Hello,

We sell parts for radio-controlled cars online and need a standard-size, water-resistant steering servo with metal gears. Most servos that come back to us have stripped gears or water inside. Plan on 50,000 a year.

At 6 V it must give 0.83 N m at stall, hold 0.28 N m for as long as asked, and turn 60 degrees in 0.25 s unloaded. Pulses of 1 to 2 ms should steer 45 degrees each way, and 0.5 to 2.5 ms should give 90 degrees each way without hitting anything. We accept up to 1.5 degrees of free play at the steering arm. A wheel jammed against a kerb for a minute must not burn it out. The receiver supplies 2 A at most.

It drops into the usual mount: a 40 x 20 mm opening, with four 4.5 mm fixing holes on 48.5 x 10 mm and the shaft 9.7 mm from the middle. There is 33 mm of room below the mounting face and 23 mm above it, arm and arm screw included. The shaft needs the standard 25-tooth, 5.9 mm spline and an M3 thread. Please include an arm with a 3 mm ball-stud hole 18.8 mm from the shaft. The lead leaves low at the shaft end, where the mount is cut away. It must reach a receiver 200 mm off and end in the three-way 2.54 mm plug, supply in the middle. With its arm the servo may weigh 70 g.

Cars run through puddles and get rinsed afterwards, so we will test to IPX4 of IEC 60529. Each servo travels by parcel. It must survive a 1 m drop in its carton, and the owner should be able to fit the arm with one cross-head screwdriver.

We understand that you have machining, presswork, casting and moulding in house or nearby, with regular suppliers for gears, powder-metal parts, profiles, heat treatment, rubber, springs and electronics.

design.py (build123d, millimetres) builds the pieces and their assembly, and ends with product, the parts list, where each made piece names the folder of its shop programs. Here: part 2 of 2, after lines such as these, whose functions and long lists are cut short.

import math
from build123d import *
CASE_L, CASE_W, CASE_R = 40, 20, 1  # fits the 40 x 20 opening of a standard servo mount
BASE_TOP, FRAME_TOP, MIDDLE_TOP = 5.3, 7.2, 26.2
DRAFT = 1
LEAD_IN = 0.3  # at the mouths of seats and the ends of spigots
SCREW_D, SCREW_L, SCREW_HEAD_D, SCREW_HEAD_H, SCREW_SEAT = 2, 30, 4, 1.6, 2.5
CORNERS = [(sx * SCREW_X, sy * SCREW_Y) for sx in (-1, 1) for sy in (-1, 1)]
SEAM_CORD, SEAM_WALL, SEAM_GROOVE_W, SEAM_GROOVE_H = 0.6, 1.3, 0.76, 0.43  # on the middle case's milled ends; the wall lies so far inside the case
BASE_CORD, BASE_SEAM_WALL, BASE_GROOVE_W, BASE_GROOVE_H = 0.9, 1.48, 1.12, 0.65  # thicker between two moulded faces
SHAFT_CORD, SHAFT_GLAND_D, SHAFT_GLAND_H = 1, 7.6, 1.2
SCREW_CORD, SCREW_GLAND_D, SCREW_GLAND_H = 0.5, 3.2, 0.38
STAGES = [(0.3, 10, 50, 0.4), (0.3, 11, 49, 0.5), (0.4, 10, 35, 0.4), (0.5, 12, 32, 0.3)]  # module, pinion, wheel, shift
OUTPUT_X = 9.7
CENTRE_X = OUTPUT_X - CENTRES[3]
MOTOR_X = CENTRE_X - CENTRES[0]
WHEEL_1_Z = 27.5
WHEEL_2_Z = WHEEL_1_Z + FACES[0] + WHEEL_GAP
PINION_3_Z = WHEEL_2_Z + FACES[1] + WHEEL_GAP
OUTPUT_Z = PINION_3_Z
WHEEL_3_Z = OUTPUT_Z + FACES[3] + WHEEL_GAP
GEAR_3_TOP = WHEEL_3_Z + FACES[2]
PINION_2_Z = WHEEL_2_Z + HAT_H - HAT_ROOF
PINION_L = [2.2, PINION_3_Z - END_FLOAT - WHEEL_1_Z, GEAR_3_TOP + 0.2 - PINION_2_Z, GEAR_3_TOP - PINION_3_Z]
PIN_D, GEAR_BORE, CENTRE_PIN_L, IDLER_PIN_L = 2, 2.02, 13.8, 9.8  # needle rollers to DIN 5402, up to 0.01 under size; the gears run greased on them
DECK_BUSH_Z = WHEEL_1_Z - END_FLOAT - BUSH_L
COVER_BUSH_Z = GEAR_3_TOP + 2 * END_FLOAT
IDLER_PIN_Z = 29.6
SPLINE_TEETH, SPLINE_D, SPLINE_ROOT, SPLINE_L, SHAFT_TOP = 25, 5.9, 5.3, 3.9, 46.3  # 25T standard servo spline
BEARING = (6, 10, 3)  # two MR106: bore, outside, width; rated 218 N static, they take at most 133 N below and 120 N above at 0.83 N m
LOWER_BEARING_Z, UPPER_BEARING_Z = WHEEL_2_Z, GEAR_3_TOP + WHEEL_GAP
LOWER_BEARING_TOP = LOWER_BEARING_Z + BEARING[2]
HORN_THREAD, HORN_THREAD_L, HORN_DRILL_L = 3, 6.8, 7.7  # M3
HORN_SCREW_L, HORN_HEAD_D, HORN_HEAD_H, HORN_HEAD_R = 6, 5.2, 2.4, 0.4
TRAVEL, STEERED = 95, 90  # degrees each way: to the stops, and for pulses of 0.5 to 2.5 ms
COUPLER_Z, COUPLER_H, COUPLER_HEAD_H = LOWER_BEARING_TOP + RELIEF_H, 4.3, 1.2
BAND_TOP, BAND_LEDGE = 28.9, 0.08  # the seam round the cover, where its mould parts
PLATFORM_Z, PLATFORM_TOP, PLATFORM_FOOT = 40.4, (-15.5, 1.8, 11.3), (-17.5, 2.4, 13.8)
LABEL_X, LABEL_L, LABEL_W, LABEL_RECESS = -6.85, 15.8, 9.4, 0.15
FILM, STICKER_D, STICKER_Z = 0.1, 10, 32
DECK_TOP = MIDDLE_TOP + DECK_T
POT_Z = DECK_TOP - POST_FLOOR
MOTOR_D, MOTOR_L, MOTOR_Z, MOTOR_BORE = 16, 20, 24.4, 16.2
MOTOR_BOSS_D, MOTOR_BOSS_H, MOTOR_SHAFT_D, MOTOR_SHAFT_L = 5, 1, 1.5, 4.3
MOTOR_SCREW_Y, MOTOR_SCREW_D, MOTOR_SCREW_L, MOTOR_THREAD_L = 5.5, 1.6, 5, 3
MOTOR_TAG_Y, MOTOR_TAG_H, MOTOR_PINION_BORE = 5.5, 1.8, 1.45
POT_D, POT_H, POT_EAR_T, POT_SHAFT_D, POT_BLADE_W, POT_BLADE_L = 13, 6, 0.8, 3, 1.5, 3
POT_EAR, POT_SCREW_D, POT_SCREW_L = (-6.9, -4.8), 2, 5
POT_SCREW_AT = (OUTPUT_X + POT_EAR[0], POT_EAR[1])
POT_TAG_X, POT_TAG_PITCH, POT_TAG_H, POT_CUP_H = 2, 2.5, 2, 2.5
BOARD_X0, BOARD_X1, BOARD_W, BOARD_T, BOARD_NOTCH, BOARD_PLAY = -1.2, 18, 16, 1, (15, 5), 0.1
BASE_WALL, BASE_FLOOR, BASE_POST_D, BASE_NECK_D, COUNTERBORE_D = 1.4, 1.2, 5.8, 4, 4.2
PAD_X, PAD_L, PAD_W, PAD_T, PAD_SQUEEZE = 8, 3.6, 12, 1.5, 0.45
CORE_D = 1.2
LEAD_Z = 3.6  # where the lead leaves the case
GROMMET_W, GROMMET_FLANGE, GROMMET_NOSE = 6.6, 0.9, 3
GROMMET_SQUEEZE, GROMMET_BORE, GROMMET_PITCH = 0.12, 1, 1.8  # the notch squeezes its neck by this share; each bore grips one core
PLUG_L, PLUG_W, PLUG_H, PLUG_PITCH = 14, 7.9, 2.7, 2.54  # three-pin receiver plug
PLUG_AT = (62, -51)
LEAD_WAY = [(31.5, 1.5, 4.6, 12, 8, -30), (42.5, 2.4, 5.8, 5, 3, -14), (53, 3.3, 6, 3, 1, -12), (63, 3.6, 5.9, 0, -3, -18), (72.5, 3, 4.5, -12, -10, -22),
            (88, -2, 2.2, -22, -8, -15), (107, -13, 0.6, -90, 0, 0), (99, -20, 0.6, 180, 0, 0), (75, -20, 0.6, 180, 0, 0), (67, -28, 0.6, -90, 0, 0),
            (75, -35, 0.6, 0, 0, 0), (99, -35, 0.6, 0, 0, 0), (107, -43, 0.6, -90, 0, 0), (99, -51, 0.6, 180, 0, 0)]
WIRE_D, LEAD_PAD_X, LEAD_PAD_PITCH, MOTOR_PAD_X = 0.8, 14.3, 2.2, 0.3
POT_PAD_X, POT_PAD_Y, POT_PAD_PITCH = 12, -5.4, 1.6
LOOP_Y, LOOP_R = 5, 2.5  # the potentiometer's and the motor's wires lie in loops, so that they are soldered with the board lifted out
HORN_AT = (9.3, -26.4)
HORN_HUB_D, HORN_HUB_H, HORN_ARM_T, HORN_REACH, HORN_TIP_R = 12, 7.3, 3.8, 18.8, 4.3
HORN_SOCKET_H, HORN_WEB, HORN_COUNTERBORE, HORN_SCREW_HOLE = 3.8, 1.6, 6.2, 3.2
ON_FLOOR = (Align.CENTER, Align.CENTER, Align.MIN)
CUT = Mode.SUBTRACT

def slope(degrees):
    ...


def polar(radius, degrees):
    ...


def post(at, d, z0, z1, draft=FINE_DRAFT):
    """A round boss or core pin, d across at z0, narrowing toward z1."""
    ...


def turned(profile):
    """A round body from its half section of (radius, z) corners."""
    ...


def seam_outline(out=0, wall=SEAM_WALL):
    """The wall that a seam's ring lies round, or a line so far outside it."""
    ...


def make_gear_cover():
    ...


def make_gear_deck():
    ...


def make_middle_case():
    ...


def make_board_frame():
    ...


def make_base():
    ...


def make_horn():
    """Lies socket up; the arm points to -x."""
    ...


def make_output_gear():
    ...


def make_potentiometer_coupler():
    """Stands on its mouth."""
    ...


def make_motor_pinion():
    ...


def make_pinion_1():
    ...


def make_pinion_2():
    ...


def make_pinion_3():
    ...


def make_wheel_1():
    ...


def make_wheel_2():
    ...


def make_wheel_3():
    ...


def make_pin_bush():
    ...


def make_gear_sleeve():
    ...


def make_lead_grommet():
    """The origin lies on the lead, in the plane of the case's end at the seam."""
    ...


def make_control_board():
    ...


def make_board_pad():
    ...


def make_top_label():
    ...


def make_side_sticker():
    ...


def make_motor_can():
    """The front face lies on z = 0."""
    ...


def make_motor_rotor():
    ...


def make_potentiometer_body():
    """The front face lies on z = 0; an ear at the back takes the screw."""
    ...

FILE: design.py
def make_potentiometer_shaft():
    blade_z = LOWER_BEARING_TOP - POT_Z
    with BuildPart() as shaft:
        add(post((0, 0), POT_SHAFT_D, -POT_H + 1.55, blade_z + POT_BLADE_L, 0))
        with Locations(*[(0, side * (POT_BLADE_W + POT_SHAFT_D) / 2, blade_z) for side in (-1, 1)]):
            Box(POT_SHAFT_D, POT_SHAFT_D, POT_BLADE_L, align=ON_FLOOR, mode=CUT)
        chamfer(shaft.faces().sort_by(Axis.Z)[-1].edges(), LEAD_IN)
        add(post((0, 0), POT_D - 4, -POT_H + 1.55, -POT_H + 2.55, 0))  # wiper disc
    return shaft.part


def bearing_ring(outer):
    bore, outside, width = BEARING
    split_r = bore / 2 + 0.3 * (outside - bore) / 2
    r0, r1 = (split_r + 0.02, outside / 2) if outer else (bore / 2, split_r)
    if not outer:
        return turned([(r0, 0), (r1, 0), (r1, width), (r0, width)])
    lip = r1 - 0.3 * (outside - bore) / 2  # the shields lie a little below the faces
    return turned([(r0, 0.2), (lip, 0.2), (lip, 0), (r1, 0), (r1, width), (lip, width), (lip, width - 0.2), (r0, width - 0.2)])


def make_upper_bearing_inner():
    return bearing_ring(outer=False)


def make_upper_bearing_outer():
    return bearing_ring(outer=True)


def make_lower_bearing_inner():
    return bearing_ring(outer=False)


def make_lower_bearing_outer():
    return bearing_ring(outer=True)


def steel_pin(d, length):
    with BuildPart() as pin:
        Cylinder(d / 2, length, align=ON_FLOOR)
        chamfer(pin.edges().filter_by(GeomType.CIRCLE), d / 10)
    return pin.part


def make_centre_pin():
    return steel_pin(PIN_D, CENTRE_PIN_L)


def make_idler_pin():
    return steel_pin(PIN_D, IDLER_PIN_L)


def pan_screw(d, length, head_d, head_h, edge=0.05, point=0.12):
    """A cross-recessed pan head screw; the head bears on z = 0, and its lower edge is rounded."""
    r = head_d / 2
    with BuildPart() as screw:
        with BuildSketch(Plane.XZ):
            with BuildLine():
                Polyline((0, head_h), (0, -length), (d * (0.5 - point), -length), (d / 2, point * d - length), (d / 2, 0), (r - edge, 0))
                TangentArc((r - edge, 0), (r, edge), tangent=(1, 0))
                Line((r, edge), (r, 0.45 * head_h))
                TangentArc((r, 0.45 * head_h), (0.72 * r, 0.86 * head_h), tangent=(0, 1))
                TangentArc((0, head_h), (0.72 * r, 0.86 * head_h), tangent=(1, 0))
            make_face()
        revolve(axis=Axis.Z)
        for plane in (Plane.XZ, Plane.YZ):
            with BuildSketch(plane):
                Polygon((-0.7 * r, head_h), (-0.16 * r, 0.25 * head_h), (0.16 * r, 0.25 * head_h), (0.7 * r, head_h), align=None)
            extrude(amount=0.13 * r, both=True, mode=CUT)
        add(turned([(0, 0.25 * head_h), (0.1 * r, 0.25 * head_h), (0.34 * r, head_h), (0, head_h)]), mode=CUT)
    return screw.part


def make_horn_screw():
    return pan_screw(HORN_THREAD, HORN_SCREW_L, HORN_HEAD_D, HORN_HEAD_H, HORN_HEAD_R)


def make_case_screw():
    return pan_screw(SCREW_D, SCREW_L, SCREW_HEAD_D, SCREW_HEAD_H)


def make_motor_screw():
    return pan_screw(MOTOR_SCREW_D, MOTOR_SCREW_L, 3.2, 1.3)  # ISO 7045


def make_potentiometer_screw():
    return pan_screw(POT_SCREW_D, POT_SCREW_L, SCREW_HEAD_D, SCREW_HEAD_H)


def o_ring(bore, cord):
    with BuildPart() as ring:
        Torus((bore + cord) / 2, cord / 2)
    return ring.part


def make_shaft_ring():
    return o_ring(BEARING[0], SHAFT_CORD)


def make_screw_ring():
    return o_ring(SCREW_D, SCREW_CORD)


def case_ring(cord, wall):
    """An O-ring as it lies in a seam, stretched round the groove's inner wall."""
    path = seam_outline(cord / 2, wall).wire()
    with BuildPart() as ring:
        with BuildSketch(Plane(path @ 0, z_dir=path % 0)):
            Circle(cord / 2)
        sweep(path=path)
    return ring.part


def make_seam_ring():
    return case_ring(SEAM_CORD, SEAM_WALL)


def make_base_ring():
    return case_ring(BASE_CORD, BASE_SEAM_WALL)


def make_plug():
    """The lead enters at x = 0; the two chamfers key it."""
    with BuildPart() as plug:
        Box(PLUG_L, PLUG_W, PLUG_H, align=(Align.MIN, Align.CENTER, Align.MIN))
        chamfer(plug.edges().filter_by(Axis.X).group_by(Axis.Z)[0], 0.6)
        for x, z, size in ((PLUG_L, PLUG_H / 2, (12, 0.9, 0.9)), (0, PLUG_H / 2, (3, 1.7, 1.7)), (PLUG_L - 5, PLUG_H, (3, 1.5, 0.8))):
            with Locations((x, 0, z)):
                with GridLocations(0, PLUG_PITCH, 1, 3):
                    Box(*size, mode=CUT)  # sockets, wire entries and latch windows
    return plug.part


def meshing(wheel_turn, stage, toward):
    """The angle of a stage's pinion, whose wheel stands at wheel_turn and sees it in the direction toward."""
    _, pinion_teeth, wheel_teeth, _ = STAGES[stage]
    return (toward + 180 + 180 / pinion_teeth - (wheel_turn - toward) * wheel_teeth / pinion_teeth) % (360 / pinion_teeth)


if __name__ == "__main__":
    turn_3 = meshing(0, 3, 180)
    turn_2 = meshing(turn_3, 2, 180)
    turn_1 = meshing(turn_2, 1, 0)
    turn_motor = meshing(turn_1, 0, 180)
    flip = Rot(180, 0, 0)
    seam_ring, pin_bush, case_screw, screw_ring, motor_screw = make_seam_ring(), make_pin_bush(), make_case_screw(), make_screw_ring(), make_motor_screw()
    sticker_lean = DRAFT + math.degrees(BAND_LEDGE / (STICKER_Z + STICKER_D / 2 - BAND_TOP))  # it lies over the band's ledge
    sticker_y = (STICKER_Z - BAND_TOP) * slope(sticker_lean) - CASE_W / 2
    assembly = Compound(children=[
        Location((0, 0, 0)) * make_middle_case(),  # Middle case-1
        Location((0, 0, 0)) * make_gear_cover(),  # Gear cover-1
        Location((0, 0, 0)) * make_gear_deck(),  # Gear deck-1
        Location((0, 0, 0)) * make_board_frame(),  # Board frame-1
        Location((0, 0, 0)) * make_base(),  # Base-1
        *[Location((x, y, SCREW_SEAT)) * flip * case_screw for x, y in CORNERS],  # Case screw
        *[Location((x, y, SCREW_SEAT + SCREW_GLAND_H / 2)) * screw_ring for x, y in CORNERS],  # Screw ring
        *[Location((0, 0, z + way * SEAM_GROOVE_H / 2)) * seam_ring for z, way in ((FRAME_TOP, -1), (MIDDLE_TOP, 1))],  # Seam ring
        Location((0, 0, BASE_TOP + BASE_GROOVE_H / 2)) * make_base_ring(),  # Base ring-1
        Location((MOTOR_X, 0, MOTOR_Z)) * make_motor_can(),  # Motor can-1
        Location((MOTOR_X, 0, MOTOR_Z)) * make_motor_rotor(),  # Motor rotor-1
        Location((MOTOR_X, 0, MOTOR_Z + MOTOR_SHAFT_L - PINION_L[0]), turn_motor) * make_motor_pinion(),  # Motor pinion-1
        *[Location((MOTOR_X, side * MOTOR_SCREW_Y, DECK_TOP)) * motor_screw for side in (-1, 1)],  # Motor screw
        *[Location((CENTRE_X, 0, z)) * pin_bush for z in (DECK_BUSH_Z, COVER_BUSH_Z)],  # Pin bush
        Location((CENTRE_X, 0, DECK_BUSH_Z)) * make_centre_pin(),  # Centre pin-1
        Location((MOTOR_X, 0, IDLER_PIN_Z)) * make_idler_pin(),  # Idler pin-1
        Location((CENTRE_X, 0, WHEEL_1_Z), turn_1) * make_wheel_1(),  # Wheel 1-1
        Location((CENTRE_X, 0, WHEEL_1_Z), turn_1) * make_pinion_1(),  # Pinion 1-1
        Location((MOTOR_X, 0, WHEEL_2_Z), turn_2) * make_wheel_2(),  # Wheel 2-1
        Location((MOTOR_X, 0, PINION_2_Z), turn_2) * make_pinion_2(),  # Pinion 2-1
        Location((CENTRE_X, 0, WHEEL_3_Z), turn_3) * make_wheel_3(),  # Wheel 3-1
        Location((CENTRE_X, 0, GEAR_3_TOP), turn_3) * flip * make_pinion_3(),  # Pinion 3-1
        Location((CENTRE_X, 0, PINION_3_Z)) * make_gear_sleeve(),  # Gear sleeve-1
        Location((OUTPUT_X, 0, OUTPUT_Z)) * make_output_gear(),  # Output gear-1
        Location((OUTPUT_X, 0, COUPLER_Z)) * make_potentiometer_coupler(),  # Potentiometer coupler-1
        Location((OUTPUT_X, 0, LOWER_BEARING_Z)) * make_lower_bearing_inner(),  # Lower bearing inner-1
        Location((OUTPUT_X, 0, LOWER_BEARING_Z)) * make_lower_bearing_outer(),  # Lower bearing outer-1
        Location((OUTPUT_X, 0, UPPER_BEARING_Z)) * make_upper_bearing_inner(),  # Upper bearing inner-1
        Location((OUTPUT_X, 0, UPPER_BEARING_Z)) * make_upper_bearing_outer(),  # Upper bearing outer-1
        Location((OUTPUT_X, 0, UPPER_BEARING_Z + BEARING[2] + SHAFT_GLAND_H / 2)) * make_shaft_ring(),  # Shaft ring-1
        Location((OUTPUT_X, 0, SHAFT_TOP), 45) * make_horn_screw(),  # Horn screw-1
        Location((OUTPUT_X, 0, POT_Z)) * make_potentiometer_body(),  # Potentiometer body-1
        Location((OUTPUT_X, 0, POT_Z)) * make_potentiometer_shaft(),  # Potentiometer shaft-1
        Location((*POT_SCREW_AT, POT_Z - POT_H)) * flip * make_potentiometer_screw(),  # Potentiometer screw-1
        Location((0, 0, BASE_TOP)) * make_control_board(),  # Control board-1
        Location((PAD_X, 0, BASE_TOP - PAD_T + PAD_SQUEEZE)) * make_board_pad(),  # Board pad-1
        Location((CASE_L / 2, 0, LEAD_Z)) * make_lead_grommet(),  # Lead grommet-1
        Location((LABEL_X, 0, PLATFORM_Z - LABEL_RECESS)) * make_top_label(),  # Top label-1
        Location((0, sticker_y, STICKER_Z), (90 - sticker_lean, 0, 0)) * make_side_sticker(),  # Side sticker-1
        Location(PLUG_AT, 180) * make_plug(),  # Plug-1
        Location(HORN_AT) * make_horn(),  # Horn-1
    ])

    black, nylon = "#1e1e1e plastic", "PA6-GF30"
    steel, case_steel = "alloy steel 42CrMo4", "case-hardening steel 16MnCr5"
    motor = "brushed DC motor 16 x 20, 6 V, 9200 rpm, stall 8 mN m at 1.8 A, knurled shaft"
    potentiometer = "servo potentiometer 13 mm, 5k linear, 220 degrees, flatted shaft"
    bearing = "ball bearing MR106ZZ 6x10x3"

    def thread(male, d, pitch, z0, z1, y=0):
        return {"male": male, "d": d, "pitch": pitch, "from": [0, y, z0], "to": [0, y, z1]}

    def shaft(name, x, z):
        return {"name": name, "type": "hinge", "on": "case", "moves": name, "at": [x, 0, z], "axis": [0, 0, 1]}

    def mesh(stage, follows, drive, between):
        return {"follows": follows, "drive": drive, "ratio": -STAGES[stage][2] / STAGES[stage][1], "between": between}

    def wire(d, finish, *points):
        return {"d": d, "finish": finish, "through": [["case", list(at), list(way)] for at, way in points]}

    def lead(core, finish):
        """One core of the flat lead, from its pad on the board to the plug."""
        y, plug_x, plug_y = core * CORE_D, *PLUG_AT
        free = []
        for x0, y0, z0, heading, climb, roll in LEAD_WAY:
            (across, up), (cx, cy) = polar(y, roll), polar(1, heading)
            free.append(((x0 - across * cy, y0 + across * cx, z0 + up), (cx, cy, slope(climb))))
        return wire(CORE_D, finish, ((LEAD_PAD_X, core * LEAD_PAD_PITCH, BASE_TOP), (1, 0, -1.6)),
                    *[((CASE_L / 2 + x, core * GROMMET_PITCH, LEAD_Z), (1, 0, 0)) for x in (-BASE_WALL - GROMMET_FLANGE, GROMMET_NOSE)], *free,
                    *[((plug_x + x, plug_y - core * pitch, PLUG_H / 2), (-1, 0, 0)) for x, pitch in ((10, CORE_D), (-2.5, PLUG_PITCH))])

    def motor_wire(side, finish):
        """From its tag, in a loop under the board, to its pad."""
        y, tag_z, loop_z = side * MOTOR_TAG_Y, MOTOR_Z - MOTOR_L - MOTOR_TAG_H + 0.5, BASE_TOP - LOOP_R - 0.5
        loop = [(-1, 2, (1, 0, 0)), (1, 2, (1, 0, 0)), (2, 1, (0, side, 0)), (1, 0, (-1, 0, 0))]  # along and inward from the pad, in radii, and the heading
        return wire(WIRE_D, finish, ((MOTOR_X + 0.15, y, tag_z), (1, 0, 0)),
                    *[((MOTOR_PAD_X + along * LOOP_R, y - side * inward * LOOP_R, loop_z), way) for along, inward, way in loop], ((MOTOR_PAD_X, y, BASE_TOP), (0, 0, 1)))

    def pot_wire(k, finish):
        x, tag_z = POT_PAD_X + k * POT_PAD_PITCH, POT_Z - POT_H - POT_TAG_H
        return wire(WIRE_D, finish, ((OUTPUT_X + POT_TAG_X, k * POT_TAG_PITCH, tag_z), (0, 0, -1)), ((x, LOOP_Y, tag_z - LOOP_R), (0, 1, 0)),
                    ((x, LOOP_Y + LOOP_R, tag_z - 2 * LOOP_R), (0, 0, -1)), *[((x, y, tag_z - 3 * LOOP_R), (0, -1, 0)) for y in (LOOP_Y, POT_PAD_Y + LOOP_R)],
                    ((x, POT_PAD_Y, BASE_TOP + BOARD_T), (0, 0, -1)))

    def put(*copies, way=1, travel=25):
        return {"put": list(copies), "from": [0, 0, way], "travel": travel}

    def four(name):
        return [f"{name}-{k + 1}" for k in range(len(CORNERS))]

    product = {
        "name": "Water-resistant metal gear steering servo",
        "yearly": 50000,
        "pieces": {
            "Gear cover": {"folder": "gear_cover", "material": nylon, "finish": black},
            "Gear deck": {"folder": "gear_deck", "material": nylon, "finish": black},
            "Middle case": {"folder": "middle_case", "material": "aluminium 6063-T6", "finish": "aluminium"},
            "Board frame": {"folder": "board_frame", "material": nylon, "finish": black},
            "Base": {"folder": "base", "material": nylon, "finish": black},
            "Horn": {"folder": "horn", "material": nylon, "finish": black},
            "Output gear": {"folder": "output_gear", "material": case_steel, "finish": "blackened steel"},
            "Potentiometer coupler": {"folder": "potentiometer_coupler", "material": "acetal (POM)", "finish": "white plastic"},
            "Motor pinion": {"folder": "motor_pinion", "material": "brass C360", "finish": "brass"},
            **{f"Pinion {k}": {"folder": f"pinion_{k}", "material": steel, "finish": "blackened steel"} for k in (1, 2)},
            "Pinion 3": {"folder": "pinion_3", "material": case_steel, "finish": "blackened steel"},
            "Gear sleeve": {"folder": "gear_sleeve", "material": "brass C360", "finish": "brass"},
            **{f"Wheel {k}": {"folder": f"wheel_{k}", "material": "brass C360", "finish": "brass"} for k in (1, 2)},
            "Wheel 3": {"folder": "wheel_3", "material": "phosphor bronze", "finish": "bronze"},
            "Pin bush": {"folder": "pin_bush", "material": "brass C360", "finish": "brass"},
            "Lead grommet": {"folder": "lead_grommet", "material": "rubber NBR", "finish": "black rubber"},
            "Control board": {"folder": "control_board", "material": "FR4", "finish": "green plastic"},
            "Board pad": {"folder": "board_pad", "material": "foam", "finish": "dark grey foam"},
            "Top label": {"folder": "top_label", "material": "PET", "finish": "white plastic"},
            "Side sticker": {"folder": "side_sticker", "material": "PET", "finish": "white plastic"},
            "Motor can": {"bought": motor, "material": "steel", "finish": "zinc steel", "grams": 12,
                          "threads": [thread(False, MOTOR_SCREW_D, 0.35, 0, -MOTOR_THREAD_L, side * MOTOR_SCREW_Y) for side in (-1, 1)]},
            "Motor rotor": {"bought": motor, "material": "steel", "finish": "copper", "grams": 5},
            "Potentiometer body": {"bought": potentiometer, "material": "steel", "finish": "zinc steel", "grams": 1.4},
            "Potentiometer shaft": {"bought": potentiometer, "material": "brass", "finish": "brass", "grams": 0.6},
            "Upper bearing inner": {"bought": bearing, "material": "bearing steel 100Cr6", "finish": "ground steel", "grams": 0.25},
            "Upper bearing outer": {"bought": bearing, "material": "bearing steel 100Cr6", "finish": "ground steel", "grams": 0.5},
            "Lower bearing inner": {"bought": bearing, "material": "bearing steel 100Cr6", "finish": "ground steel", "grams": 0.25},
            "Lower bearing outer": {"bought": bearing, "material": "bearing steel 100Cr6", "finish": "ground steel", "grams": 0.5},
            "Centre pin": {"bought": "needle roller pin 2 x 13.8, DIN 5402, hardened and ground", "material": "hardened steel, 60 HRC", "finish": "ground steel", "grams": 0.34},
            "Idler pin": {"bought": "needle roller pin 2 x 9.8, DIN 5402, hardened and ground", "material": "hardened steel, 60 HRC", "finish": "ground steel", "grams": 0.24},
            "Horn screw": {"bought": "pan head screw M3x6, cross recess, small head 5.2, with locking patch", "material": "steel", "finish": "nickel", "grams": 0.6,
                           "threads": [thread(True, HORN_THREAD, 0.5, 0, -HORN_SCREW_L)]},
            "Case screw": {"bought": "thread-forming pan head screw for plastics 2x30, cross recess", "material": "stainless steel 304", "finish": "stainless steel", "grams": 0.65,
                           "threads": [thread(True, SCREW_D, -0.6, 10 - SCREW_L, -SCREW_L)]},
            "Motor screw": {"bought": "ISO7045 M1.6x5"},
            "Potentiometer screw": {"bought": "thread-forming pan head screw for plastics 2x5, cross recess", "material": "steel", "finish": "zinc steel", "grams": 0.17,
                                    "threads": [thread(True, POT_SCREW_D, -0.6, 0, -POT_SCREW_L)]},
            "Shaft ring": {"bought": "ORING 6x1", "material": "rubber NBR", "finish": "black rubber"},
            "Screw ring": {"bought": "ORING 2x0.5", "material": "rubber NBR", "finish": "black rubber"},
            "Seam ring": {"bought": "O-ring 33.5 x 0.6, NBR", "material": "rubber NBR", "finish": "black rubber", "grams": 0.04},
            "Base ring": {"bought": "O-ring 33 x 0.9, NBR", "material": "rubber NBR", "finish": "black rubber", "grams": 0.08},
            "Plug": {"bought": "servo plug for supply and signal, 3 crimp sockets at 2.54 mm, 6 V 3 A", "material": "PA6", "finish": "black plastic", "grams": 0.5},
        },
        "bodies": {
            "case": ["Middle case-1"],
            "output": ["Output gear-1", "Potentiometer coupler-1", "Horn screw-1", "Upper bearing inner-1", "Lower bearing outer-1", "Potentiometer shaft-1"],
            "gear 3": ["Pinion 3-1", "Wheel 3-1", "Gear sleeve-1"],
            **{f"gear {k}": [f"Pinion {k}-1", f"Wheel {k}-1"] for k in (2, 1)},
            "motor": ["Motor rotor-1", "Motor pinion-1"],
        },
        # The bushes, the idler pin and the upper bearing are also shut in by shoulders: their fits in the nylon only locate them
        "joins": [
            *[[f"Pinion {k}-1", f"Wheel {k}-1", "press"] for k in (1, 2, 3)],
            ["Gear sleeve-1", "Pinion 3-1", "glue"], ["Motor pinion-1", "Motor rotor-1", "press"],
            ["Potentiometer coupler-1", "Output gear-1", "press"], ["Potentiometer coupler-1", "Potentiometer shaft-1", "press"],
            ["Pin bush-1", "Gear deck-1", "press"], ["Pin bush-2", "Gear cover-1", "press"], ["Idler pin-1", "Gear deck-1", "press"],
            ["Upper bearing outer-1", "Gear cover-1", "press"], ["Lower bearing outer-1", "Output gear-1", "press"],
            ["Top label-1", "Gear cover-1", "glue"], ["Side sticker-1", "Gear cover-1", "glue"], ["Board pad-1", "Base-1", "glue"],
        ],

        "joints": [
            {**shaft("output", OUTPUT_X, UPPER_BEARING_Z), "range": [-TRAVEL, TRAVEL]},
            shaft("gear 3", CENTRE_X, WHEEL_3_Z), shaft("gear 2", MOTOR_X, PINION_2_Z), shaft("gear 1", CENTRE_X, WHEEL_1_Z), shaft("motor", MOTOR_X, MOTOR_Z),
        ],
        "stops": [{"joint": "output", "at": side * TRAVEL, "between": ["Output gear-1", "Gear cover-1"]} for side in (-1, 1)],
        "couples": [
            mesh(3, "gear 3", "output", ["Pinion 3-1", "Output gear-1"]), mesh(2, "gear 2", "gear 3", ["Pinion 2-1", "Wheel 3-1"]),
            mesh(1, "gear 1", "gear 2", ["Pinion 1-1", "Wheel 2-1"]), mesh(0, "motor", "gear 1", ["Motor pinion-1", "Wheel 1-1"]),
        ],
        # Behind 0.3 ohm of lead, bridge and shunt the motor stalls at 1.65 A and 7.3 mN m: x 208 x 0.65 is 0.99 N m, and 0.9 with dry gears (0.59).
        # With seal and grease it runs at 8650 rpm: 249 degrees a second
        "drives": [{"joint": "output", "by": ["Motor can-1", "Motor rotor-1"], "rated": 0.28, "peak": 0.83, "speed": 240, "brake": False}],
        "tools": [{"on": "Output gear-1", "at": [OUTPUT_X, -HORN_REACH, SHAFT_TOP + HORN_HUB_H - HORN_SOCKET_H - HORN_ARM_T / 2], "payload_kg": 4.5}],
        # Rail V+: 6 V, 2 A from the receiver, by the plug and the red and black cores to J1; it feeds the H-bridge Q1 to Q4 and the regulator U2.
        # Rail +3V3: 3.3 V, 10 mA from U2, for the controller U1 and the potentiometer.
        # Motor: 1.65 A stalled, by two wires from J2. U1 brakes it through Q3 and Q4 before it reverses, and limits its current to 2 A by the shunt R6.
        # Stall: after 2 s at full current, or the same heat over a longer time, U1 holds the motor to 0.55 A (1 W) until it has cooled.
        # Potentiometer: three wires from J3, its wiper read by U1.
        # Command: the white core, by J1 to U1. There is no holding brake or stop button: pulling the plug cuts the drive.
        "cables": [
            lead(-1, "black plastic"), lead(0, "#d0282d plastic"), lead(1, "white plastic"),  # one flat lead, split at the grommet and the plug
            motor_wire(-1, "#d0282d plastic"), motor_wire(1, "black plastic"),
            pot_wire(-1, "green plastic"), pot_wire(0, "yellow plastic"), pot_wire(1, "#d0282d plastic"),
        ],
        "order": [
            put("Middle case-1"),
            {"group": "deck", "steps": [
                put("Gear deck-1"), put("Pin bush-1"),
                {"group": "gear 1", "steps": [put("Wheel 1-1"), put("Pinion 1-1")]},
                {"put": ["@gear 1"], "from": [0, -1, 0], "travel": 20}, put("Centre pin-1", "Idler pin-1"),
                {"group": "motor", "steps": [put("Motor can-1", "Motor rotor-1"), put("Motor pinion-1")]},
                put("@motor", way=-1), put("Motor screw-1", "Motor screw-2"),
                put("Potentiometer body-1", "Potentiometer shaft-1", way=-1), put("Potentiometer screw-1", way=-1)]},
            put("@deck", travel=35),
            {"group": "gear 2", "steps": [put("Wheel 2-1"), put("Pinion 2-1")]},
            put("@gear 2"),
            {"group": "output", "steps": [put("Output gear-1"), put("Potentiometer coupler-1", way=-1), put("Lower bearing outer-1", "Lower bearing inner-1", way=-1)]},
            put("@output"),
            {"group": "gear 3", "steps": [put("Wheel 3-1"), put("Pinion 3-1", way=-1), put("Gear sleeve-1")]},
            put("@gear 3"),
            # The seam's ring is stretched round the cover's four feet, where it stays by itself
            {"group": "cover", "steps": [put("Gear cover-1"), put("Pin bush-2", "Shaft ring-1", "Seam ring-2", way=-1), put("Upper bearing outer-1", "Upper bearing inner-1", way=-1)]},
            put("@cover"),
            {"group": "frame", "steps": [put("Board frame-1"), put("Seam ring-1"), put("Base ring-1", way=-1)]},
            # The board comes with the lead and its grommet; the five inner wires are soldered to it outside the case, and their loops are folded in
            put("@frame", way=-1), put("Control board-1", way=-1), put("Lead grommet-1", way=-1),
            {"group": "base", "steps": [put("Base-1"), put("Board pad-1")]},
            put("@base", way=-1), put(*four("Screw ring"), way=-1), put(*four("Case screw"), way=-1, travel=40),
            put("Top label-1"), {"put": ["Side sticker-1"], "from": [0, -1, 0], "travel": 10}, put("Horn screw-1"), put("Plug-1"), put("Horn-1"),
        ],
        "beside": ["Horn-1"],  # as sold; in use it sits on the spline under the horn screw
        "part_of": "radio-controlled car",
        "show": [{"move": {"output": angle}, "seconds": seconds} for angle, seconds in ((45, 0.6), (-45, 0.9), (0, 0.6), (STEERED, 1.1), (-STEERED, 1.8), (0, 1))],
        "spec": {"grams": 59.5, "volts": 6, "watts": 10, "loads": [{"joint": "output", "newton_metres": 0.83}]},
    }
